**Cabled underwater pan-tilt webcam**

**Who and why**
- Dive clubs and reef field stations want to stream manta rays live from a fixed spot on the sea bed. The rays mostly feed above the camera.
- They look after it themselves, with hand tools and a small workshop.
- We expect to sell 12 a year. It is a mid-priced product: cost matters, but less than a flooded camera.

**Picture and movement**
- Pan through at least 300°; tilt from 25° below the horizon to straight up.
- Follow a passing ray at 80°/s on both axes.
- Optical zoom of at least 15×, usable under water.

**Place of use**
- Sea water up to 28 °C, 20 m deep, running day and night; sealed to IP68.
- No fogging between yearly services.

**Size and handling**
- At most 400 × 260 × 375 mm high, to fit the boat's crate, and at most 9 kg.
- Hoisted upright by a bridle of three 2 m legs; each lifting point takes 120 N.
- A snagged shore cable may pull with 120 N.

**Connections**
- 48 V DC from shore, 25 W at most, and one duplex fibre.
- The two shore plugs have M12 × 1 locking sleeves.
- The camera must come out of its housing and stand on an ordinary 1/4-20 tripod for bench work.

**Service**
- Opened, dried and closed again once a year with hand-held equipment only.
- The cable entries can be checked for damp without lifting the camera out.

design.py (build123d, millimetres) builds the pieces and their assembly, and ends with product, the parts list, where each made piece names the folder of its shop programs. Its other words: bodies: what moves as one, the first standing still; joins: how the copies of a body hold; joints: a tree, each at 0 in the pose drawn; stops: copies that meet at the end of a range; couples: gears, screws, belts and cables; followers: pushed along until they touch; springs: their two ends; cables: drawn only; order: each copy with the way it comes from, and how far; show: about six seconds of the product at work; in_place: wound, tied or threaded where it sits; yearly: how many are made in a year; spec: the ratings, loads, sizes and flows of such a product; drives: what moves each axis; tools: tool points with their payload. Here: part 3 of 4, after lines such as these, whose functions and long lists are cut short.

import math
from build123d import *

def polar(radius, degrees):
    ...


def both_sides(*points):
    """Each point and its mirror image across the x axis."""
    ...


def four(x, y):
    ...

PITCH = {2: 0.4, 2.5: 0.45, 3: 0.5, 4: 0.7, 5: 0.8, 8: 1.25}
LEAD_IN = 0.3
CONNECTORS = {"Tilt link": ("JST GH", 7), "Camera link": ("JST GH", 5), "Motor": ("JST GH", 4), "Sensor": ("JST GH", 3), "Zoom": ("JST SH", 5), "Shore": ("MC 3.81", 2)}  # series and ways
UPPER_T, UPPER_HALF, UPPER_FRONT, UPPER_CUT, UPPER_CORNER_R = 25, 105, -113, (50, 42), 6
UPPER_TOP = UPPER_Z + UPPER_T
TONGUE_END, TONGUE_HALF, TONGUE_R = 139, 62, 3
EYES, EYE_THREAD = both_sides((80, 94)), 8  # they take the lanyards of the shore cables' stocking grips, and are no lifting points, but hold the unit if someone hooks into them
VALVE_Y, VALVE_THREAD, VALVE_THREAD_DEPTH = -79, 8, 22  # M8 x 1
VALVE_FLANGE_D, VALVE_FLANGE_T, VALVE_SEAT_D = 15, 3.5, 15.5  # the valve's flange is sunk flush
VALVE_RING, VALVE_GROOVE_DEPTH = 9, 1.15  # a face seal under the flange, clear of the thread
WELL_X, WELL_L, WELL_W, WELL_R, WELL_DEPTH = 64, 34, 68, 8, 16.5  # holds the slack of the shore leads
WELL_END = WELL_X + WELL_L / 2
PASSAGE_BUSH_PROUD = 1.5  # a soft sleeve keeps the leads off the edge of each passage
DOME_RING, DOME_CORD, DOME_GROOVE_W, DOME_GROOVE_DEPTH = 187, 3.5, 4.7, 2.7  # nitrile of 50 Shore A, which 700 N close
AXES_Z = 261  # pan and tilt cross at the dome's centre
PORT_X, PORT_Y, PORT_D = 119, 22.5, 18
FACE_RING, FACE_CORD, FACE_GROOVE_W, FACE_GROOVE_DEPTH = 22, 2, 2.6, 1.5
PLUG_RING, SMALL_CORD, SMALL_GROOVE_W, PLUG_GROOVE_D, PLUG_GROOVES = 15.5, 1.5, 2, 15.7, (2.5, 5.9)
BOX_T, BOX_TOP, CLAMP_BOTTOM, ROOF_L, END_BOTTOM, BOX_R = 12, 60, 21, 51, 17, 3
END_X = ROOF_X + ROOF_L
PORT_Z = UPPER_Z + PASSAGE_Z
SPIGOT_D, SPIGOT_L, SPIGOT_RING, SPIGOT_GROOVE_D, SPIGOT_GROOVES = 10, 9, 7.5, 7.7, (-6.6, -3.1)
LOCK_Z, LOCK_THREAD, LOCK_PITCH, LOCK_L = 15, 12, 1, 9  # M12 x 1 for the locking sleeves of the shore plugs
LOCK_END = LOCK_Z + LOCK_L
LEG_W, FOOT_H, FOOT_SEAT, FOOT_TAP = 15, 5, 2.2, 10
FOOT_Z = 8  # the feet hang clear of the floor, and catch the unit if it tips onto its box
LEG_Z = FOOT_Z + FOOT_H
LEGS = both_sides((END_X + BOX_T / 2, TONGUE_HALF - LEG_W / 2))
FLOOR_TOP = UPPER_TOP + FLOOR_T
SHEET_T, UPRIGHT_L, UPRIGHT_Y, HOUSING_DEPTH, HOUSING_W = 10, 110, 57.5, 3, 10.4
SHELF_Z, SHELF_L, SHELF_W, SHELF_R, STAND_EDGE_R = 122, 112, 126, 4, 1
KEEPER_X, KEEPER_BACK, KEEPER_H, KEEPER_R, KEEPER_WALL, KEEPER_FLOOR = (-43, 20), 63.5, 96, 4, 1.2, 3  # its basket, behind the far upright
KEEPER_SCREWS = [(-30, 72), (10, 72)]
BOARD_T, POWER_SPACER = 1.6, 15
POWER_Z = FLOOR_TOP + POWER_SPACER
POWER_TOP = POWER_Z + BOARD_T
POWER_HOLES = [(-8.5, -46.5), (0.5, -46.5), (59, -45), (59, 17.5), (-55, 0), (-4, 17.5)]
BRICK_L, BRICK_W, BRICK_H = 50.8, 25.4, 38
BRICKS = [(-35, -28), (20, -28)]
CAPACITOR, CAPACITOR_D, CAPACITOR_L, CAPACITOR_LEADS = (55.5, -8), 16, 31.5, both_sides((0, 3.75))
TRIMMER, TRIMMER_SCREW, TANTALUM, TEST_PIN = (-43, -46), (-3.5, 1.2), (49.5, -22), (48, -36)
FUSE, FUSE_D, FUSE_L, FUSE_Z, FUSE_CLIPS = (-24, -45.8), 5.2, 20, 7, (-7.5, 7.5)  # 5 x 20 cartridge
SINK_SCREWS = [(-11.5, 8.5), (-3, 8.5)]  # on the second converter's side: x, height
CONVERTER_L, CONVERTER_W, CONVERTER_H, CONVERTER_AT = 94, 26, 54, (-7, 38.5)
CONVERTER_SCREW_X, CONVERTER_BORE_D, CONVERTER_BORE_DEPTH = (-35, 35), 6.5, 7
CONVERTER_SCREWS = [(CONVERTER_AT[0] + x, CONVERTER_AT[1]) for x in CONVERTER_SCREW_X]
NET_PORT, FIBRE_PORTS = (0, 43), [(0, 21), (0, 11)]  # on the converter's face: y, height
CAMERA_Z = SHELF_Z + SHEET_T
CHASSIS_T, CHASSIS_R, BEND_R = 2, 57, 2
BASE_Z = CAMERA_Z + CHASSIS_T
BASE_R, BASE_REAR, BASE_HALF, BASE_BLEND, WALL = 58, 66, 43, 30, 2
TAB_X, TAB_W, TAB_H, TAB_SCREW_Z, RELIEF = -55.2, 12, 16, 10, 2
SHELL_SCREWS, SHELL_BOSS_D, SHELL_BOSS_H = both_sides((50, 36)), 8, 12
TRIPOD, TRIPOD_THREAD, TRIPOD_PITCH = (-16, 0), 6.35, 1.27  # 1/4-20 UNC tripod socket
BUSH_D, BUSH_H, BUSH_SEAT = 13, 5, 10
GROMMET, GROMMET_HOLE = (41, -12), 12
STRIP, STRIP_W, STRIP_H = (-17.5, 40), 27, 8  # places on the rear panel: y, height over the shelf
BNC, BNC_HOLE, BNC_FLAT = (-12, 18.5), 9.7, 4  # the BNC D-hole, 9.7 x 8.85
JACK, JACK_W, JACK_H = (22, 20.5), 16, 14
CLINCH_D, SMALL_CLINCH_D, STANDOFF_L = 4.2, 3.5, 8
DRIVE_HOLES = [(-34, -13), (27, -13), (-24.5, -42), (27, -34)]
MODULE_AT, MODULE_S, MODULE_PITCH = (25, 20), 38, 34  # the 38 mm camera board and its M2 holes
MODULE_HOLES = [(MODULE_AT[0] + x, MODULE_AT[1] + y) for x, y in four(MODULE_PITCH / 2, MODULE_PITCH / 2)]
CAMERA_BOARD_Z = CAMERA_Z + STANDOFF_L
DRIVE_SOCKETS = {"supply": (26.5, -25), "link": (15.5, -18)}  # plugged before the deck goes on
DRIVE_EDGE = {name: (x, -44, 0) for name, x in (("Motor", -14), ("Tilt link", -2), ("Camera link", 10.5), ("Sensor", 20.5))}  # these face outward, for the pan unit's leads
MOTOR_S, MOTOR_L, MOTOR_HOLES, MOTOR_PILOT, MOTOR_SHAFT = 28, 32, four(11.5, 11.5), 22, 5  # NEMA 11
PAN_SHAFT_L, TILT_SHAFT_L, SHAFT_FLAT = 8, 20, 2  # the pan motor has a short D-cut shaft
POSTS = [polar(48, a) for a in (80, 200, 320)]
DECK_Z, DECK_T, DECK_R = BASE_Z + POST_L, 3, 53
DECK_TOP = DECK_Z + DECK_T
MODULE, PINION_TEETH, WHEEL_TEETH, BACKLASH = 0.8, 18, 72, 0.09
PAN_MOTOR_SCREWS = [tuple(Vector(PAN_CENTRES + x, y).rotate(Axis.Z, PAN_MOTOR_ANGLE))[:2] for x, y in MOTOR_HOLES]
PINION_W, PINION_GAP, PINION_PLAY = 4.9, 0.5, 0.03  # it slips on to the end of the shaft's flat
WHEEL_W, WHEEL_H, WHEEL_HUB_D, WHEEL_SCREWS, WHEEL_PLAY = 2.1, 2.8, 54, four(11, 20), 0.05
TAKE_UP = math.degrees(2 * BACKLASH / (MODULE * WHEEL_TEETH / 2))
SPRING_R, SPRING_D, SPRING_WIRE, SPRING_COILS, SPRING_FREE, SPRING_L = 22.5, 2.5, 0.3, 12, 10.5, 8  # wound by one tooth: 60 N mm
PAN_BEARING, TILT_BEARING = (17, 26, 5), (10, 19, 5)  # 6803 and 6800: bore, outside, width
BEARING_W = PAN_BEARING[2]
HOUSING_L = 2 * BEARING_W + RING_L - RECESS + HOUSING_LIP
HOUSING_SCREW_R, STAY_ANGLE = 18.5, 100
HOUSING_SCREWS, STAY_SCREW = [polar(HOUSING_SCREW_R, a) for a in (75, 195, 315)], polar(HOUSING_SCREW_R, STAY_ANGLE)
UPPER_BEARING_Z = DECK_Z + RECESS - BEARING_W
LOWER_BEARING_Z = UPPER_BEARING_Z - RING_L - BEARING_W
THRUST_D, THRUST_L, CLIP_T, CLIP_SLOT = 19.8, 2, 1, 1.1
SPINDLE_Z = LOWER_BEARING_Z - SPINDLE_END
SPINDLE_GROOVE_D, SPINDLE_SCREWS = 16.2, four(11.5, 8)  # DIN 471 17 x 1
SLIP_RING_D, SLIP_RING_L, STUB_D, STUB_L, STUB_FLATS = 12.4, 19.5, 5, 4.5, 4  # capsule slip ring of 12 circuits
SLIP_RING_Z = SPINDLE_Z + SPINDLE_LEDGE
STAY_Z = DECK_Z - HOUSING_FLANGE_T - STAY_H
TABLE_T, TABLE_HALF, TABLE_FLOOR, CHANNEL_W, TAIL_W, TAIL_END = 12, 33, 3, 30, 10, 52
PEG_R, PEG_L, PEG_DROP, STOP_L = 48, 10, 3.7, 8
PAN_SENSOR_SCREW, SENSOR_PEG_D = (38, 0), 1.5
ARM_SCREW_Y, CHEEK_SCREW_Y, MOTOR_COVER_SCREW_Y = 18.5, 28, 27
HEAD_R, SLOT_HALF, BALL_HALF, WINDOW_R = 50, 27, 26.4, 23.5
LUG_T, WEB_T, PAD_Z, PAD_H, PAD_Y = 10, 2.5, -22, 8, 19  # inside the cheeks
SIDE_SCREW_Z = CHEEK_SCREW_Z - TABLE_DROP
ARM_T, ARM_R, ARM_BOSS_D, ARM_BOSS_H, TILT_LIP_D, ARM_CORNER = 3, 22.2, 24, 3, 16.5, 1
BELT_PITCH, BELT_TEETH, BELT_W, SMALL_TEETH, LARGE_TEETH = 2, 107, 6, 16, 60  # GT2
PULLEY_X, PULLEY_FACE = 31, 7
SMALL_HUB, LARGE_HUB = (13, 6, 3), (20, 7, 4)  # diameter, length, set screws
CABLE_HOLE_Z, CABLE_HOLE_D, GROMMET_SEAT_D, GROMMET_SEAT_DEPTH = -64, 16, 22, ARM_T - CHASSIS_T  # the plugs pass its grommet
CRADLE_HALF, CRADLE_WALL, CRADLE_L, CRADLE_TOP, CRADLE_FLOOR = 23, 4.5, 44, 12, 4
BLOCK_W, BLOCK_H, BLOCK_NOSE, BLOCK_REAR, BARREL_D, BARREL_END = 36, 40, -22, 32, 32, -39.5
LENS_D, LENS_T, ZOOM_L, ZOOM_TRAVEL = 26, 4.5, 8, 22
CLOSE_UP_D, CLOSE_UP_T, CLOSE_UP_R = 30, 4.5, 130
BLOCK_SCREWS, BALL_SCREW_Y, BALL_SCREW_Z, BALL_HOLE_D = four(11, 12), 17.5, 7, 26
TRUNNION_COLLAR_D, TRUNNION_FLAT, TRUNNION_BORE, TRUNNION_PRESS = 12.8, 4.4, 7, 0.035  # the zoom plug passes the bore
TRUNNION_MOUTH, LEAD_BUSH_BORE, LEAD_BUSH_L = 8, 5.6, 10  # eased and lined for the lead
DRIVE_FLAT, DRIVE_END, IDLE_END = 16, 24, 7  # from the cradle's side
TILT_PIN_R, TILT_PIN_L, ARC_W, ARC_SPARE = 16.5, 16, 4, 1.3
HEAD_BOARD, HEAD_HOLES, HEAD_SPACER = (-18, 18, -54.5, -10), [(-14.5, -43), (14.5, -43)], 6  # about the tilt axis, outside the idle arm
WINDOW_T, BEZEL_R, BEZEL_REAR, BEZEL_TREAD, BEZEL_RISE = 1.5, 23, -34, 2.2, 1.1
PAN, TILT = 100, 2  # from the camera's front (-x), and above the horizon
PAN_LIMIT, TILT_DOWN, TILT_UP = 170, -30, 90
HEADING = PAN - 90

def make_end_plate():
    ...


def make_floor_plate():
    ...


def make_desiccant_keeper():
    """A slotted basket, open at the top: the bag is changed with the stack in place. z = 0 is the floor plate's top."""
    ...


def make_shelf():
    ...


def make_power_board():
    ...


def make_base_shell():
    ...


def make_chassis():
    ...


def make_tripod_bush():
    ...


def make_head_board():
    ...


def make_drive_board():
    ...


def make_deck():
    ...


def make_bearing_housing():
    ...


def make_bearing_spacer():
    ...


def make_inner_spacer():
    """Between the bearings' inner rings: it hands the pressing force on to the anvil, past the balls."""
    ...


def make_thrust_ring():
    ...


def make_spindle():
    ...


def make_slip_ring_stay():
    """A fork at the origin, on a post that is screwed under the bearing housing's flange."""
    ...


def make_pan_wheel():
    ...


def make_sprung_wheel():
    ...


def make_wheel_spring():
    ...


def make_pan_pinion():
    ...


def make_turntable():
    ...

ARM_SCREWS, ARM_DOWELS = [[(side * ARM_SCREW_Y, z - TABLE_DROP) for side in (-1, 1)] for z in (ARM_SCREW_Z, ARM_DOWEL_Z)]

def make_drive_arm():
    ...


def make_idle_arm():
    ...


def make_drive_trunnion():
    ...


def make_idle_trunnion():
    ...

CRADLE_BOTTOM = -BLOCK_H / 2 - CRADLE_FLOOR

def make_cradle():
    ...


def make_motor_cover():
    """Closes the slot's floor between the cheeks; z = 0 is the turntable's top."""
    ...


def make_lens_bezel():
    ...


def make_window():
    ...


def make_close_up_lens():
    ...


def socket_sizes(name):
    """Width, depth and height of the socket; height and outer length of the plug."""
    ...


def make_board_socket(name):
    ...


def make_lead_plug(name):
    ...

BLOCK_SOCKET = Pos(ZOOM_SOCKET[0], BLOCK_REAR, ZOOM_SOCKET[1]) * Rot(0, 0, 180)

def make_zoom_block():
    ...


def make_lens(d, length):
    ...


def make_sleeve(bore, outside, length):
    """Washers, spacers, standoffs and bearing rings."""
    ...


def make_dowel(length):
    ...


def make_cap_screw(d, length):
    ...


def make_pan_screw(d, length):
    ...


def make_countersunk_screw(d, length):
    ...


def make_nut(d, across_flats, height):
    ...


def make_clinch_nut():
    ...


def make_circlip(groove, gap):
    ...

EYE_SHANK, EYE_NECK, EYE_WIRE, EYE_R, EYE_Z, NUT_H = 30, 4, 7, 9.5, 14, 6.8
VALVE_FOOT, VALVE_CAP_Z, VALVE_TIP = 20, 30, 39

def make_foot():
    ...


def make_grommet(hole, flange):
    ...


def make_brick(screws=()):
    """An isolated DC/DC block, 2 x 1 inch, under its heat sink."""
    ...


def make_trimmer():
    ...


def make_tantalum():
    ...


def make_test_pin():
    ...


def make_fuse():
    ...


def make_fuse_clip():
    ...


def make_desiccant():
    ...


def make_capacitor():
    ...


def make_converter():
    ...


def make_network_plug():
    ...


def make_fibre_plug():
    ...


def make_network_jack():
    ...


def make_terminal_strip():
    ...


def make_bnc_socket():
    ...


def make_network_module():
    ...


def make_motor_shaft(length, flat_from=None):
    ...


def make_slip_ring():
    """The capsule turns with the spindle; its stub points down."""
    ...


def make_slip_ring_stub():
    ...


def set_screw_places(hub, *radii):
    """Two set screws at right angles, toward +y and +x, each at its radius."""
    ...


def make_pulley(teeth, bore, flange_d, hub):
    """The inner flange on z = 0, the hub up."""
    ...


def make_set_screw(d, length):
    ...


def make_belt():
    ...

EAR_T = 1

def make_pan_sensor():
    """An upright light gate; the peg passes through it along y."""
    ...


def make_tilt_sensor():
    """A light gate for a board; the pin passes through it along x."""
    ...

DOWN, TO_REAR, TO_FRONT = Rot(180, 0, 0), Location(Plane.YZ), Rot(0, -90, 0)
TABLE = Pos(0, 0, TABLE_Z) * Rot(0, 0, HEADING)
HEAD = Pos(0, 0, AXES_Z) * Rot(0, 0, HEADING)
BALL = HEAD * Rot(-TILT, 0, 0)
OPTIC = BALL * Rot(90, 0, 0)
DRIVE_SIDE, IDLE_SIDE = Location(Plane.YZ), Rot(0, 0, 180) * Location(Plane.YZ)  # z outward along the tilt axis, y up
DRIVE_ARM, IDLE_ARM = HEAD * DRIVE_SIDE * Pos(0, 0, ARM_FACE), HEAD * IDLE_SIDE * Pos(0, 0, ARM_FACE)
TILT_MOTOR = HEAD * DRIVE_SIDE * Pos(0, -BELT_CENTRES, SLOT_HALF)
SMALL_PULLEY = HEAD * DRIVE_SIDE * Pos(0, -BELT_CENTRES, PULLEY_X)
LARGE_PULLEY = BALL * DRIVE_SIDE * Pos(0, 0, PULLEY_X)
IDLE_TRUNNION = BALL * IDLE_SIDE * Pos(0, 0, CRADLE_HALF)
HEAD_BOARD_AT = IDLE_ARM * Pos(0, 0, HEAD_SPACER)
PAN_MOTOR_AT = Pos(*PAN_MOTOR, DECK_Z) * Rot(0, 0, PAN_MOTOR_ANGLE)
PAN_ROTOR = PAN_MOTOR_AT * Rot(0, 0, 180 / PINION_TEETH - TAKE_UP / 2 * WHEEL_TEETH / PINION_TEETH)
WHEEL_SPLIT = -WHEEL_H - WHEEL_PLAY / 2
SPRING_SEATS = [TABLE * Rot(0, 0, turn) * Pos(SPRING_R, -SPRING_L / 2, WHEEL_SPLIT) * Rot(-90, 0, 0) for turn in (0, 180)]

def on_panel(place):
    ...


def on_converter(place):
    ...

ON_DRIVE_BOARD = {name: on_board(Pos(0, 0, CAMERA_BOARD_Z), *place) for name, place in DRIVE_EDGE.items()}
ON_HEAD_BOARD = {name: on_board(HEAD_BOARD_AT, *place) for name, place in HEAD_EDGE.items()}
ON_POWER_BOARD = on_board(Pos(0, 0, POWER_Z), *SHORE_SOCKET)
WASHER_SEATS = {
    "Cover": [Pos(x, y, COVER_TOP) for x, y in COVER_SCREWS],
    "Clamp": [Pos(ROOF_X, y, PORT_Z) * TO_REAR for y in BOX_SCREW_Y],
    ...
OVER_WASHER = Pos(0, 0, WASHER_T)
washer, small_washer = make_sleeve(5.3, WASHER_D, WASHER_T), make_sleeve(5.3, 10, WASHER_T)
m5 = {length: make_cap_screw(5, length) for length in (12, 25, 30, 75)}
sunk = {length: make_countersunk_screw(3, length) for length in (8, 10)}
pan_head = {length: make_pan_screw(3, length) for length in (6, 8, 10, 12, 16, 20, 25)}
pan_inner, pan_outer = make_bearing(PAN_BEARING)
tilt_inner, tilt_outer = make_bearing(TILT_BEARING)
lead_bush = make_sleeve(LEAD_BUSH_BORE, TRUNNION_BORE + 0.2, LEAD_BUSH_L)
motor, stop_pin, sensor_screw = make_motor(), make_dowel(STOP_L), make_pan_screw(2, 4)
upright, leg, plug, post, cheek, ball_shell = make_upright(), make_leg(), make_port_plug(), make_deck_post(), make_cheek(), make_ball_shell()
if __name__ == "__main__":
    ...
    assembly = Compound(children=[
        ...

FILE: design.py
        Pos(END_X, 0, 0) * TO_REAR * make_end_plate(),  # End plate-1
        *[seat * washer for seat in WASHER_SEATS["Box"]],  # Box washer
        *[seat * OVER_WASHER * m5[75] for seat in WASHER_SEATS["Box"]],  # Box screw
        *[Pos(x, y, LEG_Z) * Rot(0, 0, 180 * (y < 0)) * TO_REAR * Pos(0, 0, -BOX_T / 2) * leg for x, y in LEGS],  # Leg
        *[Pos(x, y, FOOT_Z) * make_foot() for x, y in LEGS],  # Foot
        *[Pos(x, y, LEG_Z - FOOT_SEAT) * DOWN * pan_head[10] for x, y in LEGS],  # Foot screw
        Pos(0, 0, UPPER_TOP) * make_floor_plate(),  # Floor plate-1
        *[seat * washer for seat in WASHER_SEATS["Floor"]],  # Floor washer
        *[seat * OVER_WASHER * m5[30] for seat in WASHER_SEATS["Floor"]],  # Floor screw
        *[Pos(0, y + SHEET_T / 2, FLOOR_TOP - HOUSING_DEPTH) * Rot(90, 0, 0) * upright for y in (-UPRIGHT_Y, UPRIGHT_Y)],  # Upright
        Pos(0, 0, SHELF_Z) * make_shelf(),  # Shelf-1
        *[seat * washer for seat in WASHER_SEATS["Shelf"]],  # Shelf washer
        *[seat * OVER_WASHER * m5[30] for seat in WASHER_SEATS["Shelf"]],  # Shelf screw
        Pos(0, 0, FLOOR_TOP + KEEPER_FLOOR) * make_desiccant(),  # Desiccant-1
        Pos(0, 0, FLOOR_TOP) * make_desiccant_keeper(),  # Desiccant keeper-1
        *[Pos(x, y, FLOOR_TOP + KEEPER_FLOOR) * sunk[10] for x, y in KEEPER_SCREWS],  # Keeper screw

        *[Pos(x, y, FLOOR_TOP) * make_sleeve(3.2, 6, POWER_SPACER) for x, y in POWER_HOLES],  # Board spacer
        Pos(0, 0, POWER_Z) * make_power_board(),  # Power board-1
        *[Pos(x, y, POWER_TOP) * pan_head[25] for x, y in POWER_HOLES],  # Power board screw
        Pos(*BRICKS[0], POWER_TOP) * make_brick(),  # Converter 12 V-1
        Pos(*BRICKS[1], POWER_TOP) * make_brick(SINK_SCREWS),  # Converter 5 V-1
        *[Pos(*BRICKS[1], POWER_TOP) * Pos(x, -BRICK_W / 2, z) * Rot(90, 0, 0) * pan_head[6] for x, z in SINK_SCREWS],  # Sink screw
        Pos(*TRIMMER, POWER_TOP) * make_trimmer(),  # Trimmer-1
        Pos(*TANTALUM, POWER_TOP) * make_tantalum(),  # Tantalum capacitor-1
        Pos(*TEST_PIN, POWER_TOP) * make_test_pin(),  # Test pin-1
        ON_POWER_BOARD * make_board_socket("Shore"),  # Shore socket-1
        ON_POWER_BOARD * make_lead_plug("Shore"),  # Shore plug-1
        *[Pos(FUSE[0] + x, FUSE[1], POWER_TOP) * make_fuse_clip() for x in FUSE_CLIPS],  # Fuse clip
        Pos(*FUSE, POWER_TOP + FUSE_Z) * make_fuse(),  # Fuse-1
        Pos(*CAPACITOR, POWER_TOP) * make_capacitor(),  # Capacitor-1
        Pos(*CONVERTER_AT, FLOOR_TOP) * make_converter(),  # Media converter-1
        *[Pos(x, y, UPPER_TOP + CONVERTER_BORE_DEPTH) * DOWN * make_cap_screw(3, 12) for x, y in CONVERTER_SCREWS],  # Converter screw
        on_converter(FIBRE_PORTS[0]) * make_fibre_plug(),  # Fibre plug-1
        on_converter(FIBRE_PORTS[1]) * make_fibre_plug(),  # Return fibre plug-1
        *[place * make_network_plug() for place in (on_converter(NET_PORT), on_panel(JACK))],  # Network plug
        Pos(0, 0, CAMERA_Z) * make_chassis(),  # Chassis-1
        Pos(*TRIPOD, CAMERA_Z) * make_tripod_bush(),  # Tripod bush-1
        Pos(*TRIPOD, SHELF_Z) * DOWN * make_sleeve(6.4, 18, 1.6),  # Tripod washer-1
        Pos(*TRIPOD, SHELF_Z - 1.6) * DOWN * make_cap_screw(TRIPOD_THREAD, 19),  # Tripod screw-1
        Pos(*GROMMET, CAMERA_Z) * make_grommet(GROMMET_HOLE, 16),  # Grommet-1
        on_panel(JACK) * make_network_jack(),  # Network jack-1
        on_panel(STRIP) * make_terminal_strip(),  # Terminal strip-1
        on_panel(BNC) * make_bnc_socket(),  # Video socket-1
        on_panel(BNC) * Pos(0, 0, -CHASSIS_T) * DOWN * make_nut(9.5, 12.7, 2.4),  # Video socket nut-1
        *[Pos(x, y, CAMERA_Z) * make_sleeve(3, CLINCH_D, STANDOFF_L) for x, y in DRIVE_HOLES],  # Standoff
        *[Pos(x, y, CAMERA_Z) * make_sleeve(2, SMALL_CLINCH_D, STANDOFF_L) for x, y in MODULE_HOLES],  # Module standoff
        Pos(TAB_X + CHASSIS_T, 0, CAMERA_Z + TAB_SCREW_Z) * TO_REAR * make_clinch_nut(),  # Clinch nut-1
        Pos(0, 0, CAMERA_BOARD_Z) * make_drive_board(),  # Drive board-1
        *[board["Tilt link"] * make_board_socket("Tilt link") for board in (ON_DRIVE_BOARD, ON_HEAD_BOARD)],  # Tilt link socket
        *[board["Tilt link"] * make_lead_plug("Tilt link") for board in (ON_DRIVE_BOARD, ON_HEAD_BOARD)],  # Tilt link plug
        *[board["Camera link"] * make_board_socket("Camera link") for board in (ON_DRIVE_BOARD, ON_HEAD_BOARD)],  # Camera link socket
        *[board["Camera link"] * make_lead_plug("Camera link") for board in (ON_DRIVE_BOARD, ON_HEAD_BOARD)],  # Camera link plug
        *[board["Motor"] * make_board_socket("Motor") for board in (ON_DRIVE_BOARD, ON_HEAD_BOARD)],  # Motor socket
        *[board["Motor"] * make_lead_plug("Motor") for board in (ON_DRIVE_BOARD, ON_HEAD_BOARD)],  # Motor plug
        ON_DRIVE_BOARD["Sensor"] * make_board_socket("Sensor"),  # Sensor socket-1
        ON_DRIVE_BOARD["Sensor"] * make_lead_plug("Sensor"),  # Sensor plug-1
        ON_HEAD_BOARD["Zoom"] * make_board_socket("Zoom"),  # Zoom socket-1
        *[place * make_lead_plug("Zoom") for place in (BALL * BLOCK_SOCKET, ON_HEAD_BOARD["Zoom"])],  # Zoom plug
        Pos(*MODULE_AT, CAMERA_BOARD_Z) * make_network_module(),  # Network module-1
        *[Pos(x, y, CAMERA_BOARD_Z + BOARD_T) * pan_head[6] for x, y in DRIVE_HOLES],  # Board screw
        *[Pos(x, y, CAMERA_BOARD_Z + BOARD_T) * make_pan_screw(2, 6) for x, y in MODULE_HOLES],  # Module screw
        *[Pos(x, y, BASE_Z) * post for x, y in POSTS],  # Deck post
        *[Pos(x, y, CAMERA_Z) * DOWN * pan_head[8] for x, y in POSTS],  # Post screw
        Pos(0, 0, DECK_Z) * make_deck(),  # Deck-1
        *[Pos(x, y, DECK_TOP) * sunk[10] for x, y in POSTS],  # Deck screw
        Pos(0, 0, DECK_Z - HOUSING_L) * make_bearing_housing(),  # Bearing housing-1
        *[Pos(x, y, DECK_TOP) * sunk[8] for x, y in HOUSING_SCREWS],  # Housing screw
        *[Pos(0, 0, z) * pan_outer for z in (LOWER_BEARING_Z, UPPER_BEARING_Z)],  # Pan bearing outer
        *[Pos(0, 0, z) * pan_inner for z in (LOWER_BEARING_Z, UPPER_BEARING_Z)],  # Pan bearing inner
        Pos(0, 0, LOWER_BEARING_Z + BEARING_W) * make_bearing_spacer(),  # Bearing spacer-1
        Pos(0, 0, LOWER_BEARING_Z + BEARING_W) * make_inner_spacer(),  # Inner spacer-1
        PAN_MOTOR_AT * motor,  # Pan motor-1
        PAN_ROTOR * make_motor_shaft(PAN_SHAFT_L, DECK_T + PINION_GAP + LEAD_IN),  # Pan motor shaft-1
        PAN_ROTOR * Pos(0, 0, DECK_T + PINION_GAP) * make_pan_pinion(),  # Pan pinion-1
        *[Pos(x, y, DECK_TOP) * make_countersunk_screw(2.5, 5) for x, y in PAN_MOTOR_SCREWS],  # Pan motor screw
        Pos(-PEG_R, 0, DECK_Z) * stop_pin,  # Pan stop-1
        Pos(PEG_R, 0, DECK_TOP) * make_pan_sensor(),  # Pan sensor-1
        Pos(*PAN_SENSOR_SCREW, DECK_TOP + EAR_T) * sensor_screw,  # Pan sensor screw-1
        Pos(0, 0, BASE_Z) * make_base_shell(),  # Base shell-1
        *[Pos(x, y, CAMERA_Z) * DOWN * make_pan_screw(2.9, 9.5) for x, y in SHELL_SCREWS],  # Shell screw
        Pos(-BASE_R, 0, CAMERA_Z + TAB_SCREW_Z) * TO_FRONT * sunk[8],  # Front screw-1
        Pos(0, 0, SPINDLE_Z) * Rot(0, 0, HEADING) * make_spindle(),  # Spindle-1
        Pos(0, 0, LOWER_BEARING_Z - THRUST_L) * make_thrust_ring(),  # Thrust ring-1
        Pos(0, 0, LOWER_BEARING_Z - THRUST_L - CLIP_T) * make_circlip(SPINDLE_GROOVE_D, 3.3),  # Spindle clip-1
        Pos(0, 0, SLIP_RING_Z) * make_slip_ring(),  # Slip ring-1
        Pos(0, 0, SLIP_RING_Z) * Rot(0, 0, STAY_ANGLE) * make_slip_ring_stub(),  # Slip ring stub-1
        Pos(0, 0, STAY_Z) * Rot(0, 0, STAY_ANGLE) * make_slip_ring_stay(),  # Slip ring stay-1
        Pos(*STAY_SCREW, STAY_Z) * DOWN * pan_head[20],  # Stay screw-1
        TABLE * make_turntable(),  # Turntable-1
        *[TABLE * Pos(x, y, TABLE_FLOOR) * sunk[8] for x, y in SPINDLE_SCREWS],  # Spindle screw
        TABLE * Pos(0, 0, -WHEEL_H) * make_pan_wheel(),  # Pan wheel-1
        *[TABLE * Pos(x, y, -WHEEL_H) * DOWN * sunk[8] for x, y in WHEEL_SCREWS],  # Wheel screw
        TABLE * Pos(0, 0, -WHEEL_H - WHEEL_PLAY - WHEEL_W) * Rot(0, 0, TAKE_UP) * make_sprung_wheel(),  # Sprung wheel-1
        *[seat * make_wheel_spring() for seat in SPRING_SEATS],  # Wheel spring
        TABLE * Pos(0, PEG_R, -PEG_DROP) * make_dowel(PEG_L),  # Home peg-1
        DRIVE_ARM * Rot(0, 180, 0) * make_drive_arm(),  # Drive arm-1
        IDLE_ARM * Rot(0, 180, 0) * make_idle_arm(),  # Idle arm-1
        *[arm * Pos(x, y) * pan_head[8] for arm in (DRIVE_ARM, IDLE_ARM) for x, y in ARM_SCREWS],  # Arm screw
        *[arm * Pos(x, y, -STOP_L) * stop_pin for arm in (DRIVE_ARM, IDLE_ARM) for x, y in ARM_DOWELS],  # Arm dowel
        *[arm * Pos(0, 0, -ARM_T - ARM_BOSS_H) * tilt_outer for arm in (DRIVE_ARM, IDLE_ARM)],  # Tilt bearing outer
        *[arm * Pos(0, 0, -ARM_T - ARM_BOSS_H) * tilt_inner for arm in (DRIVE_ARM, IDLE_ARM)],  # Tilt bearing inner
        TILT_MOTOR * motor,  # Tilt motor-1
        TILT_MOTOR * make_motor_shaft(TILT_SHAFT_L),  # Tilt motor shaft-1
        *[TILT_MOTOR * Pos(x, y, ARM_T) * make_cap_screw(2.5, 5) for x, y in MOTOR_HOLES],  # Tilt motor screw
        SMALL_PULLEY * make_pulley(SMALL_TEETH, MOTOR_SHAFT, 13, SMALL_HUB),  # Motor pulley-1
        LARGE_PULLEY * make_pulley(LARGE_TEETH, TILT_BEARING[0], 42, LARGE_HUB),  # Tilt pulley-1
        *[SMALL_PULLEY * place * make_set_screw(3, 3) for place in set_screw_places(SMALL_HUB, MOTOR_SHAFT / 2 + 3, MOTOR_SHAFT / 2 + 3)],  # Motor pulley screw
        *[LARGE_PULLEY * place * make_set_screw(4, 5) for place in set_screw_places(LARGE_HUB, TRUNNION_FLAT + 5, TILT_BEARING[0] / 2 + 5)],  # Tilt pulley screw
        HEAD * DRIVE_SIDE * Pos(0, 0, PULLEY_X + 1 + (PULLEY_FACE - BELT_W) / 2) * make_belt(),  # Belt-1
        IDLE_ARM * Pos(0, CABLE_HOLE_Z, -CHASSIS_T) * make_grommet(CABLE_HOLE_D, 21),  # Arm grommet-1
        *[IDLE_ARM * Pos(x, y) * make_sleeve(3.2, 6, HEAD_SPACER) for x, y in HEAD_HOLES],  # Head board spacer
        HEAD_BOARD_AT * make_head_board(),  # Head board-1
        *[HEAD_BOARD_AT * Pos(x, y, BOARD_T) * pan_head[12] for x, y in HEAD_HOLES],  # Head board screw
        HEAD_BOARD_AT * Pos(0, -TILT_PIN_R) * DOWN * make_tilt_sensor(),  # Tilt sensor-1
        TABLE * Pos(0, 0, TABLE_T) * make_motor_cover(),  # Motor cover-1
        *[TABLE * Pos(x, y, TABLE_T + WALL + 0.5) * pan_head[8] for x, y in both_sides((0, MOTOR_COVER_SCREW_Y))],  # Motor cover screw
        *[HEAD * Rot(0, 0, turn) * cheek for turn in (0, 180)],  # Cheek
        *[HEAD * side * Pos(y, SIDE_SCREW_Z, SLOT_HALF + LUG_T) * pan_head[16] for side in (DRIVE_SIDE, IDLE_SIDE) for y in (-CHEEK_SCREW_Y, CHEEK_SCREW_Y)],  # Cheek screw
        BALL * make_cradle(),  # Cradle-1
        BALL * DRIVE_SIDE * Pos(0, 0, CRADLE_HALF) * make_drive_trunnion(),  # Drive trunnion-1
        IDLE_TRUNNION * make_idle_trunnion(),  # Idle trunnion-1
        IDLE_TRUNNION * Pos(0, 0, IDLE_END - LEAD_BUSH_L) * lead_bush,  # Lead bush-1
        *[Pos(WELL_END - PASSAGE_BUSH_PROUD, y, PORT_Z) * TO_REAR * lead_bush for y in (-PORT_Y, PORT_Y)],  # Passage bush
        IDLE_TRUNNION * Pos(0, -TILT_PIN_R, -CRADLE_WALL) * make_dowel(TILT_PIN_L),  # Tilt stop-1
        BALL * make_zoom_block(),  # Zoom block-1
        OPTIC * Pos(0, 0, -BARREL_END - LENS_T) * make_lens(LENS_D, LENS_T),  # Front lens-1
        OPTIC * Pos(0, 0, -BARREL_END - LENS_T - ZOOM_L) * make_lens(LENS_D - 0.1, ZOOM_L),  # Zoom group-1
        *[BALL * Pos(x, y, CRADLE_BOTTOM) * DOWN * sunk[8] for x, y in BLOCK_SCREWS],  # Block screw
        OPTIC * make_lens_bezel(),  # Lens bezel-1
        OPTIC * Pos(0, 0, BEZEL_RISE - BARREL_END) * make_close_up_lens(),  # Close-up lens-1
        OPTIC * make_window(),  # Window-1
        *[BALL * Rot(0, turn, 0) * ball_shell for turn in (0, 180)],  # Ball shell
        *[BALL * side * Pos(y, z, BALL_HALF) * sunk[8] for side in (DRIVE_SIDE, IDLE_SIDE) for y, z in four(BALL_SCREW_Y, BALL_SCREW_Z)],  # Ball screw
    ])


# ================================================================ product
def made(folder, material, finish):
    return {"folder": folder, "material": material, "finish": finish}


def bought(name, material, finish, grams, **more):
    return {"bought": name, "material": material, "finish": finish, "grams": grams, **more}


def stainless(name):
    return {"bought": name, "material": "stainless steel 316", "finish": "stainless steel"}


def rubber(bore, cord):
    return {"bought": f"ORING {bore}x{cord}", "material": "rubber NBR", "finish": "black rubber"}


def thread(male, d, pitch, start, end):
    return {"male": male, "d": d, "pitch": pitch, "from": list(start), "to": list(end)}


def hub_threads(hub, bore):
    ends = zip(set_screw_places(hub, bore / 2, bore / 2), set_screw_places(hub, hub[0] / 2, hub[0] / 2))
    return [thread(False, hub[2], PITCH[hub[2]], a.position, b.position) for a, b in ends]


def copies(name, last, first=1):
    return [f"{name}-{k}" for k in range(first, last + 1)]


def point(frame, *xyz):
    return list((frame * Pos(*xyz)).position)


def way(frame, *xyz):
    return list(Vector(point(frame, *xyz)) - frame.position)


def put(names, direction, travel):
    return {"put": [names] if isinstance(names, str) else names, "from": direction, "travel": travel}


def stretch(names):
    return {"put": [names] if isinstance(names, str) else names, "in_place": "opened"}


def screwed(name, count, direction, travel):
    return [put(copies(f"{name} washer", count), direction, 20), put(copies(f"{name} screw", count), direction, travel)]


def cable(d, finish, *runs):
    """runs: (body, its frame, points); each point's direction follows its neighbours."""
    stations = [(body, Vector(point(frame, *p))) for body, frame, points in runs for p in points]
    last = len(stations) - 1
    ahead = [(stations[min(k + 1, last)][1] - p).normalized() + (p - stations[max(k - 1, 0)][1]).normalized() if 0 < k < last else stations[min(k + 1, last)][1] - stations[max(k - 1, 0)][1] for k, (_, p) in enumerate(stations)]
    return {"d": d, "finish": finish, "through": [[body, list(p), list(t.normalized())] for (body, p), t in zip(stations, ahead)]}


def fixed(*points):
    return "housing", Location(), points


def twisted_pair(*points):
    """A red and a black wire that change sides at every point."""
    return [cable(1.4, colour, fixed(*[(x + lay * (-1) ** k, y + lay * (-1) ** k, z) for k, (x, y, z) in enumerate(points)])) for colour, lay in ((RED, 0.5), ("black plastic", -0.5))]


def coiled(size, side, heights):
    """Up to two laps round the lead well, twelve heights to a lap, from its far end (side 1) or its near one (-1) toward -x."""
    radius, straight = size
    bend = [(x, y + straight) for x, y in (polar(radius, a) for a in (90, 135, 180))]
    half = [*bend, (-radius, 0), *[(x, -y) for x, y in bend[:0:-1]]]
    lap = half + [(-x, -y) for x, y in half]
    return [(WELL_X + x, side * y, z) for (x, y), z in zip(2 * lap, heights)]


def in_head(*points):
    return "head", HEAD, points


def behind(name, place, along=0, out=0):
    """Where a lead leaves its plug, or a point further out."""
    _, _, height, _, length = socket_sizes(name)
    return point(place, along, -length - out, height / 2)


def into(name, place, along=0):
    return [behind(name, place, along, out) for out in (1, 0)]


def to_head_board(name, along=0):
    return "head", Location(), into(name, ON_HEAD_BOARD[name], along)


def to_drive_board(name, radius, along=0):
    """Over the board's edge and back into the plug."""
    turn = [Vector(behind(name, ON_DRIVE_BOARD[name], along, out + 0.5)) + (0, 0, radius + up) for up, out in (polar(radius, a) for a in range(0, 181, 30))]
    return [*map(tuple, turn), behind(name, ON_DRIVE_BOARD[name], along)]


def socket(name, along=0):
    return DRIVE_SOCKETS[name][0] + along, DRIVE_SOCKETS[name][1], CAMERA_BOARD_Z + BOARD_T + 6


def module_socket(angle):
    x, y = polar(15.5, angle)
    return MODULE_AT[0] + x, MODULE_AT[1] + y, CAMERA_BOARD_Z + 5


def media_port(place, out):
    return point(on_converter(place), 0, 0, out)


UP, BELOW, REAR, FRONT = [0, 0, 1], [0, 0, -1], [1, 0, 0], [-1, 0, 0]
DRIVE_WAY, IDLE_WAY = way(HEAD, 1, 0, 0), way(HEAD, -1, 0, 0)
BALL_UP, BALL_DOWN, LENS_WAY = way(BALL, 0, 0, 1), way(BALL, 0, 0, -1), way(BALL, 0, -1, 0)
WHITE, RED, ORANGE, ALLOY = "#dbe3ea plastic", "#c0202a plastic", "#f07828 plastic", "aluminium 6061-T6"
VALVE_UNIT = "tyre-type air valve, M8 x 1 foot under a grooved flange, with vacuum-tight core, rubber collar and sealing cap"
FIBRE_UNIT = "underwater fibre bulkhead connector, locking thread M12 x 1, with a bend-insensitive duplex pigtail of 400 mm"
POWER_UNIT = "underwater bulkhead connector, 2 pins, 300 V 10 A, locking thread M12 x 1, with pigtails of 400 mm"
BLANK_UNIT = "blanking plug for an underwater connector, 2 pins, with captive locking sleeve M12 x 1"
LOCK_MALE = [thread(True, LOCK_THREAD, LOCK_PITCH, (0, 0, LOCK_Z), (0, 0, LOCK_END))]
LOCK_FEMALE = [thread(False, LOCK_THREAD, LOCK_PITCH, (0, 0, LOCK_PITCH - LOCK_L), (0, 0, 0))]
LEAD_BUSH = bought(f"silicone sleeve {LEAD_BUSH_BORE} x {TRUNNION_BORE + 0.2} x {LEAD_BUSH_L}, slit to go over a lead", "silicone", "black rubber", 0.2)
ZOOM_UNIT = "uncased 18x zoom lens with sensor board, 4.1 to 74 mm, 12 V 3 W, with zoom and focus motors and brass M3 inserts"
RING_UNIT = "capsule slip ring without flange, 12.4 x 19.5, 12 circuits of 2 A, gold contacts, for video"
PAN_UNIT, TILT_UNIT = [f"NEMA stepper motor 11, 28 x 32, {kind} shaft 5 x {length}, 0.06 N m, 0.67 A" for kind, length in (("D-cut", PAN_SHAFT_L), ("round", TILT_SHAFT_L))]
FIBRE_PLUG = "SC fibre plug with boot, clip-on housing over a 4.5 mm ferrule"
MOTOR_THREADS = [thread(False, 2.5, 0.45, (x, y, 0), (x, y, -2.5)) for x, y in MOTOR_HOLES]
LARGE_WASHER = bought("large washer ISO7093 M5, 15 x 1, stainless A4", "stainless steel 316", "stainless steel", 1.2)
PAN_RATIO, TILT_RATIO, MOTOR_TORQUE = WHEEL_TEETH / PINION_TEETH, LARGE_TEETH / SMALL_TEETH, 0.06
EFFICIENCY = 0.9
PAN_TORQUE, TILT_TORQUE = [MOTOR_TORQUE * ratio * EFFICIENCY for ratio in (PAN_RATIO, TILT_RATIO)]
JACK_Y, JACK_Z, BNC_Y, BNC_Z = JACK[0], CAMERA_Z + JACK[1], BNC[0], CAMERA_Z + BNC[1]
SPIGOT_END, MOTOR_BACK = TONGUE_END - SPIGOT_L, SLOT_HALF - MOTOR_L
STUB_END, RING_TOP = SLIP_RING_Z - STUB_L, SLIP_RING_Z + SLIP_RING_L - AXES_Z
PASSAGE_RUN = (SPIGOT_END, WELL_END + 20, WELL_END + 2, WELL_END - PASSAGE_BUSH_PROUD)
SHORE_COIL, FIBRE_COIL = (14, 17), (10.5, 15)  # in the well: radius, and half the straight
FIBRE_FORK = (73.5, 16.5, 74)  # the duplex cord parts here
BOARD_PARTS = ["Converter 12 V-1", "Converter 5 V-1", "Capacitor-1", "Tantalum capacitor-1", "Trimmer-1", "Test pin-1", "Shore socket-1", *copies("Fuse clip", 2)]
DRIVE_LEADS = [(name, 1) for name in DRIVE_EDGE]
HEAD_LEADS = [("Tilt link", 2), ("Camera link", 2), ("Motor", 2)]
DRIVE_PARTS, HEAD_PARTS = [[f"{name} socket-{k}" for name, k in leads] for leads in (DRIVE_LEADS, HEAD_LEADS + [("Zoom", 1)])]
DRIVE_PLUGS, HEAD_PLUGS = [[f"{name} plug-{k}" for name, k in leads] for leads in (DRIVE_LEADS, HEAD_LEADS)]

product = {
    "name": "Underwater pan-tilt webcam",
    "yearly": 12,
    "pieces": {
        **{name: made(name.lower().replace(" ", "_"), "acrylic", "clear") for name in (
            "Lower plate", "Spacer plate", "Cylinder", "Port block", "Port cover", "Port plug", "Clamp plate", "Box roof", "End plate", "Leg", "Floor plate", "Upright", "Shelf")},
        **{name: made(name.lower().replace(" ", "_"), ALLOY, "aluminium") for name in (
            "Deck", "Deck post", "Bearing housing", "Bearing spacer", "Turntable", "Drive arm", "Idle arm", "Cradle")},
        **{name: made(name.lower().replace(" ", "_"), "stainless steel 303", "stainless steel") for name in ("Spindle", "Inner spacer", "Thrust ring", "Drive trunnion", "Idle trunnion")},
        **{name: made(name.lower().replace(" ", "_"), "PA12", WHITE) for name in ("Base shell", "Cheek", "Ball shell", "Motor cover", "Slip ring stay", "Desiccant keeper")},
        "Upper plate": {**made("upper_plate", "acrylic", "clear"), "threads": [thread(False, EYE_THREAD, PITCH[EYE_THREAD], (x, y, UPPER_T), (x, y, 0)) for x, y in EYES]},
        "Lens bezel": made("lens_bezel", "PA12", "black plastic"),
        "Chassis": made("chassis", "aluminium 5052-H32", "black paint"),
        "Tripod bush": {**made("tripod_bush", "brass C360", "brass"), "threads": [thread(False, TRIPOD_THREAD, TRIPOD_PITCH, (0, 0, 0), (0, 0, CHASSIS_T + BUSH_H))]},
        "Pan wheel": made("pan_wheel", "acetal (POM)", "white plastic"),
        "Sprung wheel": made("sprung_wheel", "acetal (POM)", "white plastic"),
        "Wheel spring": made("wheel_spring", "stainless steel 304", "stainless steel"),
        "Pan pinion": made("pan_pinion", "brass C360", "brass"),
        "Power board": made("power_board", "FR4", "#1d5c8c plastic"),
        "Drive board": made("drive_board", "FR4", "#1f6b3a plastic"),
        "Head board": made("head_board", "FR4", "#1f6b3a plastic"),
        "Dome": bought("pressed and toughened borosilicate well glass 156 x 126, wall 5, ground flange 205", "glass", "clear", 1030),
        "Dome ring": {"bought": f"ORING {DOME_RING}x{DOME_CORD}", "material": "rubber NBR", "finish": "white plastic"},  # the white food grade
        "Plug ring": rubber(PLUG_RING, SMALL_CORD),
        "Port ring": rubber(FACE_RING, FACE_CORD),
        "Connector ring": rubber(SPIGOT_RING, SMALL_CORD),
        "Valve ring": rubber(VALVE_RING, SMALL_CORD),
        "Air valve": bought(VALVE_UNIT, "brass", "brass", 19, threads=[thread(True, VALVE_THREAD, 1, (0, 0, -VALVE_FLANGE_T), (0, 0, -VALVE_FOOT))]),
        "Valve collar": bought(VALVE_UNIT, "rubber EPDM", "black rubber", 2),
        "Valve core": bought(VALVE_UNIT, "brass", "brass", 1),
        "Valve cap seal": bought(VALVE_UNIT, "PTFE", "white plastic", 0.1),
        "Valve cap": bought(VALVE_UNIT, "brass", "brass", 12),
        "Dome catch": made("dome_catch", "stainless steel 316", "black plastic"),  # dipped in nylon, so that no steel touches the glass
        "Eye bolt": bought("welded eye bolt M8 x 30, eye 12, stainless A4", "stainless steel 316", "stainless steel", 28, threads=[thread(True, EYE_THREAD, PITCH[EYE_THREAD], (0, 0, 0), (0, 0, -EYE_SHANK))]),
        "Eye nut": stainless("ISO4032 M8"),
        "Eye tag": made("eye_tag", "stainless steel 316", "#c0202a paint"),
        "Plate washer": stainless("ISO7089 M5"),
        "Fibre connector": bought(FIBRE_UNIT, "stainless steel 316", "stainless steel", 30, threads=LOCK_MALE),
        "Fibre cap": bought("screw cap M12 x 1 for an underwater fibre connector", "acetal (POM)", RED, 1.5, threads=LOCK_FEMALE),
        "Power connector": bought(POWER_UNIT, "stainless steel 316", "black plastic", 32, threads=LOCK_MALE),
        "Blanking plug": bought(BLANK_UNIT, "rubber CR", "black rubber", 4),

        "Locking sleeve": bought(BLANK_UNIT, "acetal (POM)", "black plastic", 1.2, threads=LOCK_FEMALE),
        "Foot": bought("low rubber bumper 15 x 5, screw hole M3", "rubber EPDM", "black rubber", 1),
        **{f"{name} washer": LARGE_WASHER for name in WASHER_SEATS},
        # Screws in metal get thread locker. Those in acrylic go in dry at 0.5 N m, as lockers craze it; those in the zoom block's polycarbonate go in dry too.
        **{f"{name} screw": stainless(size) for size, names in {
            "ISO4762 M5x12": ("Catch",),
            "ISO4762 M5x25": ("Cover", "Clamp"),
            "ISO4762 M5x30": ("Plate", "Floor", "Shelf"),
            "ISO4762 M5x75": ("Box",),
            "ISO4762 M3x12": ("Converter",),
            "ISO4762 M2.5x5": ("Tilt motor",),  # the motors take 2 mm of screw and no more
            "ISO7045 M2x4": ("Pan sensor",),
            "ISO7045 M2x6": ("Module",),
            "ISO7045 M3x6": ("Board", "Sink"),  # the sink screws belong to a heat sink that is drawn as one with its converter
            "ISO7045 M3x8": ("Post", "Motor cover", "Arm"),
            "ISO7045 M3x10": ("Foot",),
            "ISO7045 M3x12": ("Head board",),
            "ISO7045 M3x16": ("Cheek",),
            "ISO7045 M3x20": ("Stay",),
            "ISO7045 M3x25": ("Power board",),
            "ISO10642 M2.5x5": ("Pan motor",),
            "ISO10642 M3x8": ("Front", "Housing", "Spindle", "Wheel", "Block", "Ball"),
            "ISO10642 M3x10": ("Deck", "Keeper"),
            "ISO4026 M3x3": ("Motor pulley",),
            "ISO4026 M4x5": ("Tilt pulley",),
            "TAPPING 2.9x9.5": ("Shell",),
        }.items() for name in names},
        "Tripod screw": bought("socket cap screw 1/4-20 x 3/4, stainless", "stainless steel 316", "stainless steel", 7, threads=[thread(True, TRIPOD_THREAD, TRIPOD_PITCH, (0, 0, 0), (0, 0, -19))]),
        "Tripod washer": bought("large washer ISO7093 M6, 18 x 1.6, stainless A4", "stainless steel 316", "stainless steel", 2.8),
        "Desiccant": bought("silica gel bag, 3 units (80 g), MIL-D-3464, in Tyvek", "HDPE", "white plastic", 82),
        "Board spacer": bought("round spacer M3 x 15, bore 3.2, outside 6, nylon", "PA6", "white plastic", 0.35),
        "Converter 12 V": bought("isolated DC/DC converter 48 V to 12 V 20 W, 2 x 1 inch, with heat sink", "aluminium", "black paint", 60),
        "Converter 5 V": bought("isolated DC/DC converter 48 V to 5 V 20 W, 2 x 1 inch, with heat sink", "aluminium", "black paint", 60,
                                threads=[thread(False, 3, 0.5, (x, -BRICK_W / 2, z), (x, 8 - BRICK_W / 2, z)) for x, z in SINK_SCREWS]),
        "Capacitor": bought("electrolytic capacitor 1200 uF 63 V, 16 x 31.5", "aluminium", "#0c1018 plastic", 10),
        "Tantalum capacitor": bought("dipped tantalum capacitor 10 uF 16 V", "epoxy", "#d89a20 plastic", 0.3),
        "Trimmer": bought("25-turn trimmer 10 k, 3296W", "PBT-GF30", "#2f6cc0 plastic", 0.9),
        "Test pin": bought("solder test pin 1 x 11, tinned", "brass", "tin", 0.1),
        **{f"{name} socket": bought(f"{series} side-entry board socket, {ways} ways", "PA6", "black plastic" if name == "Shore" else "white plastic", round((0.5 if name == "Shore" else 0.04) * ways, 2)) for name, (series, ways) in CONNECTORS.items()},
        **{f"{name} plug": bought(f"{series} keyed plug, {ways} ways", "PA6", "black plastic" if name == "Shore" else "white plastic", round((0.8 if name == "Shore" else 0.03) * ways, 2)) for name, (series, ways) in CONNECTORS.items()},
        "Fuse": bought("glass fuse 5 x 20, T 1.6 A 250 V", "glass", "clear", 1),
        "Fuse clip": bought("fuse clip for 5 x 20, tinned, solder legs", "phosphor bronze", "tin", 0.4, flexible=True),
        "Media converter": bought("Ethernet and video to fibre converter, two SC ports, 5 V 3 W", "steel", "#232528 paint", 190, threads=[thread(False, 3, 0.5, (x, 0, 0), (x, 0, 5)) for x in CONVERTER_SCREW_X]),
        "Fibre plug": bought(FIBRE_PLUG, "PBT-GF30", "#2460b0 plastic", 3),
        "Return fibre plug": bought(f"cream {FIBRE_PLUG}", "PBT-GF30", "#cfc8b0 plastic", 3),
        "Network plug": bought("shielded RJ45 plug", "PC", "nickel", 2),
        "Network jack": bought("snap-in RJ45 panel jack", "PBT-GF30", "black plastic", 5),
        "Terminal strip": bought("snap-in spring terminal strip, 10 poles, 2.54 mm", "PA6", "light grey plastic", 3),
        "Video socket": bought("BNC panel socket, 3/8-32", "brass", "nickel", 8, threads=[thread(True, 9.5, 0.794, (0, 0, 0), (0, 0, -9))]),
        "Video socket nut": bought("panel nut 3/8-32", "brass", "nickel", 1, threads=[thread(False, 9.5, 0.794, (0, 0, 0), (0, 0, 2.4))]),
        "Grommet": bought("rubber grommet for a 12 mm hole, 12 x 8, 2 mm panel", "rubber", "black rubber", 0.95, flexible=True),
        "Arm grommet": bought("rubber grommet for a 16 mm hole, 16 x 12, 2 mm panel", "rubber", "black rubber", 1.4, flexible=True),
        "Lead bush": LEAD_BUSH,
        "Passage bush": {**LEAD_BUSH, "finish": "clear"},
        "Head board spacer": bought(f"aluminium round spacer M3 x {HEAD_SPACER}, plain, outside 6", "aluminium", "aluminium", 0.33),
        "Slip ring": bought(RING_UNIT, "PC", "black plastic", 5),
        "Slip ring stub": bought(RING_UNIT, "PC", "black plastic", 1),
        "Standoff": {"bought": f"STANDOFF M3x{STANDOFF_L}"},
        "Module standoff": bought(f"self-clinching standoff M2 x {STANDOFF_L}, through thread", "steel", "zinc steel", 0.4, threads=[thread(False, 2, PITCH[2], (0, 0, STANDOFF_L), (0, 0, 0))]),
        "Clinch nut": {"bought": "CLINCH M3"},
        "Network module": bought("network video encoder module 38 x 38, 12 V 2 W, with a 5 V serial port", "FR4", "#1f6b3a plastic", 16),
        **{f"{joint} bearing {ring}": {"bought": f"BEARING {size}"} for joint, size in (("Pan", 6803), ("Tilt", 6800)) for ring in ("inner", "outer")},
        "Spindle clip": bought("shaft circlip DIN 471 17 x 1, groove 16.2 x 1.1, stainless", "stainless spring steel 301", "stainless steel", 0.83),
        "Pan motor": bought(PAN_UNIT, "laminated steel", "black paint", 106, threads=MOTOR_THREADS),
        "Pan motor shaft": bought(PAN_UNIT, "stainless steel 303", "ground steel", 2),
        "Tilt motor": bought(TILT_UNIT, "laminated steel", "black paint", 106, threads=MOTOR_THREADS),
        "Tilt motor shaft": bought(TILT_UNIT, "stainless steel 303", "ground steel", 3.5),
        "Motor pulley": bought("timing pulley GT2, 16 teeth, 6 mm belt, bore 5", "aluminium 6061", "aluminium", 3.3, threads=hub_threads(SMALL_HUB, MOTOR_SHAFT)),
        "Tilt pulley": bought("timing pulley GT2, 60 teeth, 6 mm belt, bore 10", "aluminium 6061", "aluminium", 30, threads=hub_threads(LARGE_HUB, TILT_BEARING[0])),
        "Belt": bought(f"timing belt round-tooth 2 mm, 6 wide, endless, {BELT_TEETH * BELT_PITCH} long, {BELT_TEETH} teeth", "rubber", "black rubber", 1.6, flexible=True),
        "Pan stop": {"bought": f"ISO2338 3x{STOP_L}"},
        "Arm dowel": {"bought": f"ISO2338 3x{STOP_L}"},
        "Tilt stop": {"bought": f"ISO2338 3x{TILT_PIN_L}"},
        "Home peg": {"bought": f"ISO2338 3x{PEG_L}"},
        "Pan sensor": bought("slotted optical sensor, upright, gap 4.4, 5 V", "PBT-GF30", "black plastic", 0.5),
        "Tilt sensor": bought("slotted optical sensor for boards, gap 5, 5 V", "PBT-GF30", "black plastic", 0.5),
        "Zoom block": bought(ZOOM_UNIT, "PC", "black plastic", 155, threads=[thread(False, 3, 0.5, (x, y, -BLOCK_H / 2), (x, y, 5 - BLOCK_H / 2)) for x, y in BLOCK_SCREWS]),
        "Front lens": bought(ZOOM_UNIT, "glass", "clear", 6),
        "Zoom group": bought(ZOOM_UNIT, "glass", "#1a1424 plastic", 9),
        "Close-up lens": bought(f"achromatic doublet {CLOSE_UP_D} mm, f 250 mm, coated 400-700 nm", "glass", "clear", 8),
        "Window": bought("watch glass 46 x 1.5, radius 50, coated", "glass", "clear", 7),
    },
    "bodies": {
        "housing": ["Lower plate-1"],
        "pan rotor": ["Pan motor shaft-1", "Pan pinion-1"],
        "head": ["Spindle-1", "Inner spacer-1", "Thrust ring-1", "Spindle clip-1", "Slip ring-1", "Turntable-1", "Pan wheel-1", "Home peg-1", "Drive arm-1", "Idle arm-1", "Tilt motor-1", "Belt-1", "Motor cover-1",
                 "Arm grommet-1", "Head board-1", "Tilt sensor-1", *HEAD_PARTS, *HEAD_PLUGS, "Zoom plug-2",
                 *[c for name in ("Pan bearing inner", "Tilt bearing outer", "Wheel spring", "Head board spacer", "Head board screw", "Motor cover screw", "Cheek") for c in copies(name, 2)],
                 *[c for name in ("Spindle screw", "Wheel screw", "Arm dowel", "Arm screw", "Tilt motor screw", "Cheek screw") for c in copies(name, 4)]],
        "sprung wheel": ["Sprung wheel-1"],
        "tilt rotor": ["Tilt motor shaft-1", "Motor pulley-1", *copies("Motor pulley screw", 2)],
        "ball": ["Cradle-1", "Drive trunnion-1", "Idle trunnion-1", "Lead bush-1", "Tilt pulley-1", *copies("Tilt pulley screw", 2), "Tilt stop-1", "Zoom block-1", "Zoom plug-1", "Front lens-1", "Lens bezel-1", "Close-up lens-1", "Window-1",
                 *copies("Tilt bearing inner", 2), *copies("Ball shell", 2), *copies("Block screw", 4), *copies("Ball screw", 8)],
        "zoom group": ["Zoom group-1"],
    },
    "joins": [
        ["Cylinder-1", "Upper plate-1", "glue"],
        ["Port block-1", "Upper plate-1", "glue"],
        ["Air valve-1", "Upper plate-1", "glue"],  # its thread is bedded in epoxy, so that the cap can't unscrew it
        ["Dome-1", "Cylinder-1", "rests"],  # half an atmosphere of vacuum holds it down with 1400 N
        *[[c, "End plate-1", "glue"] for c in copies("Leg", 2)],
        *[[c, "Floor plate-1", "glue"] for c in copies("Upright", 2)],
        *[[c, "Power board-1", "solder"] for c in BOARD_PARTS],  # the converters and the large capacitor are also bedded in silicone
        *[["Fuse-1", c, "snap"] for c in copies("Fuse clip", 2)],
        ["Desiccant-1", "Desiccant keeper-1", "rests"],  # if the unit is turned over, the dome's flange keeps it in
        *[[c, "Upper plate-1", "press"] for c in copies("Passage bush", 2)],
        *[[c, "Drive board-1", "solder"] for c in DRIVE_PARTS],
        *[[c, "Head board-1", "solder"] for c in [*HEAD_PARTS, "Tilt sensor-1"]],
        # These plugs latch in their sockets; the latches aren't drawn
        *[[f"{name} plug-{k}", f"{name} socket-{k}", "press"] for name, k in [*DRIVE_LEADS, *HEAD_LEADS, ("Shore", 1)]],
        ["Zoom plug-1", "Zoom block-1", "press"],
        ["Zoom plug-2", "Zoom socket-1", "press"],
        ["Fibre plug-1", "Media converter-1", "press"],
        ["Return fibre plug-1", "Media converter-1", "press"],
        ["Network plug-1", "Media converter-1", "press"],
        ["Network plug-2", "Network jack-1", "press"],
        ["Network jack-1", "Chassis-1", "snap"],
        ["Terminal strip-1", "Chassis-1", "snap"],
        *[[c, "Chassis-1", "press"] for c in ["Tripod bush-1", "Clinch nut-1", *copies("Standoff", 4), *copies("Module standoff", 4)]],
        ["Drive trunnion-1", "Cradle-1", "press"],
        ["Idle trunnion-1", "Cradle-1", "press"],
        ["Pan stop-1", "Deck-1", "press"],
        *[[c, "Turntable-1", "press"] for c in ["Home peg-1", *copies("Arm dowel", 4)]],
        ["Tilt stop-1", "Cradle-1", "press"],
        ["Lead bush-1", "Idle trunnion-1", "press"],
        ["Pan pinion-1", "Pan motor shaft-1", "glue"],  # the flat drives it; retaining compound takes up the slip fit's play
        ["Slip ring-1", "Spindle-1", "glue"],  # two dots of flexible epoxy; retaining compound would crack its polycarbonate
        ["Tilt bearing outer-2", "Idle arm-1", "press"],
        ["Tilt bearing outer-1", "Drive arm-1", "press"],
        # These rings are j5 and J7 push fits between shoulders, drawn size on size
        *[[c, "Bearing housing-1", "press"] for c in copies("Pan bearing outer", 2)],
        *[[c, "Spindle-1", "press"] for c in copies("Pan bearing inner", 2)],
        ["Tilt bearing inner-1", "Drive trunnion-1", "press"],
        ["Tilt bearing inner-2", "Idle trunnion-1", "press"],
        ["Front lens-1", "Zoom block-1", "glue"],
        ["Lens bezel-1", "Zoom block-1", "glue"],
        ["Close-up lens-1", "Lens bezel-1", "glue"],  # a bead of black optical-grade silicone round its rim
        ["Window-1", "Lens bezel-1", "glue"],  # the same silicone, in the bed only
    ],
    # The ranges of pan and tilt are the controller's; their stops stand 6 and 3 degrees beyond the ends.
    "joints": [
        {"name": "pan", "type": "hinge", "on": "housing", "moves": "head", "at": [0, 0, UPPER_BEARING_Z], "axis": UP, "range": [-PAN_LIMIT - PAN, PAN_LIMIT - PAN]},
        {"name": "pan rotor", "type": "hinge", "on": "housing", "moves": "pan rotor", "at": point(PAN_MOTOR_AT, 0, 0, 0), "axis": UP},
        {"name": "take-up", "type": "hinge", "on": "head", "moves": "sprung wheel", "at": point(TABLE, 0, 0, WHEEL_SPLIT), "axis": UP, "range": [-TAKE_UP, 0]},
        {"name": "tilt", "type": "hinge", "on": "head", "moves": "ball", "at": [0, 0, AXES_Z], "axis": IDLE_WAY, "range": [TILT_DOWN - TILT, TILT_UP - TILT]},
        {"name": "tilt rotor", "type": "hinge", "on": "head", "moves": "tilt rotor", "at": point(TILT_MOTOR, 0, 0, 0), "axis": IDLE_WAY},
        {"name": "zoom", "type": "slide", "on": "ball", "moves": "zoom group", "at": point(OPTIC, 0, 0, -BARREL_END - LENS_T), "axis": way(BALL, 0, 1, 0), "range": [0, ZOOM_TRAVEL]},
    ],
    "stops": [
        {"joint": "zoom", "at": 0, "between": ["Zoom group-1", "Front lens-1"]},
        {"joint": "zoom", "at": ZOOM_TRAVEL, "between": ["Zoom group-1", "Zoom block-1"]},
    ],
    "couples": [
        {"follows": "pan rotor", "drive": "pan", "ratio": -PAN_RATIO, "between": ["Pan pinion-1", "Pan wheel-1"]},
        {"follows": "tilt rotor", "drive": "tilt", "between": ["Motor pulley-1", "Tilt pulley-1"], "belt": "Belt-1"},
    ],
    "followers": [{"joint": "take-up", "between": ["Sprung wheel-1", "Pan pinion-1"], "toward": 1}],
    "springs": [{"copy": c, "from": ["head", point(seat, 0, 0, 0)], "to": ["sprung wheel", point(seat, 0, 0, SPRING_L)]} for c, seat in zip(copies("Wheel spring", 2), SPRING_SEATS)],
    # A stepper is rated at half of its holding torque; in microsteps it peaks at 0.7 of it. At rest the drivers hold the pose with half the current.
    "drives": [
        {"joint": "pan", "by": ["Pan motor-1", "Pan motor shaft-1"], "rated": 0.5 * PAN_TORQUE, "peak": 0.7 * PAN_TORQUE, "speed": 100, "brake": False},
        {"joint": "tilt", "by": ["Tilt motor-1", "Tilt motor shaft-1"], "rated": 0.5 * TILT_TORQUE, "peak": 0.7 * TILT_TORQUE, "speed": 90, "brake": False},
        {"joint": "zoom", "by": ["Zoom block-1", "Zoom group-1"], "rated": 1, "peak": 2, "speed": 12, "brake": False},
    ],
    "tools": [{"on": "Window-1", "at": point(OPTIC, 0, 0, HEAD_R), "payload_kg": 0}],  # it carries nothing but its own lens
    # Rails: 48 V, 0.3 A (0.55 A at the converters' full load) from the shore switch (the only stop), through the power connector, the black pair and the shore plug to the fuse.
    #   The shore's return reaches the converters' inputs only; it is isolated from the ground of all other rails.
    #   12 V, 0.9 A (1.67 A at most) from the first converter's 2-way outlet, through the grommet to the drive board, and on from there to the network module and the zoom block.
    #   5 V, 0.6 A from the second converter's 3-way outlet to the media converter; 5 V, 0.05 A from the drive board's regulator to its controller and sensors.
    # Pan motor (0.67 A a phase): driver A1, a pair for each phase. Pan sensor: input PB0, a lead round the deck's edge.
    # All that goes to the head passes the slip ring, from the drive board to the head board, so no lead is twisted by the pan:
    #   the tilt link (7 circuits) for the tilt motor (0.67 A a phase, driver A2) and the tilt sensor (input PB1);
    #   the camera link (5 circuits) for the zoom block's 12 V, return, commands and video pair, which the drive board passes on to the network module.
    # The zoom lead leaves the block's back, passes the idle trunnion, and takes the tilt in a loose loop inside the cheek.
    # The drive board's pressure sensor (input PA3) watches the vacuum: the network module reports it to the shore, and warns above 70 kPa absolute.
    # The network module feeds the jack, the video socket and the terminal strip. There are no brakes and no fan.
    # Heat: 12 W at rest, 15 W on the move, with the air 10 K over the water; a resting motor gives off 0.6 W, and the block stays near 52 C in water of 28 C.
    # Leads of several cores are drawn as one; the plugs of the leads that stay within the camera's base or the stand are left out
    "cables": [
        # shore pair and fibre: the connectors' own pigtails, unspliced; their coils in the well let the stack rise 250 mm, and it is unplugged at 180, clear of the rim
        *[cable(2.2, "black rubber", fixed(
            *[(x, PORT_Y + s, PORT_Z) for x in PASSAGE_RUN], (75 + 0.4 * s, 24 + s, 36.3 - 0.2 * s), (69.3 + 0.6 * s, 29.8 + 0.2 * s, 36 - 0.9 * s),
            *[(x, y, z - s) for x, y, z in coiled(SHORE_COIL, 1, [35.3, 35.3, 35.3, 35.5, 36.5, 38, 39.5, 41, 41.5, 41.5, 41.5, 41.3, 41, 40.5, 40.5, 40.8, 41.7, 43, 44.6, 46, 46.7])],
            (77.5 + 0.4 * s, -3, 48.5 - s), (79 + s, 8.5, 55 - 0.4 * s), (82 + s, 13 + s / 3, 65), (84 + 0.7 * s, 11.5 + 0.7 * s, 75.5), (81, 9 + s, 81.5), *into("Shore", ON_POWER_BOARD, s))) for s in (-1.2, 1.2)],
        cable(2, ORANGE, fixed(
            *[(x, -PORT_Y, PORT_Z) for x in PASSAGE_RUN], (71.5, -23.5, 35.5),
            *coiled(FIBRE_COIL, -1, [34.5, 34, 34, 34, 34, 34, 34, 34, 34.3, 35.5, 37.3, 38.5, 39, 39, 39, 39.5, 41, 42.5, 45]), (73, 25.5, 50.5), (78.5, 25.5, 60.5),
            (80.5, 25.5, 72.5), (83, 26.5, 88.5), (77.5, 21.5, 95.5), (70, 15.5, 93.5), (66.5, 13, 84), FIBRE_FORK, (81, 25.5, 74.5), (80, 34, 81), *[media_port(FIBRE_PORTS[0], out) for out in (31, 30)])),
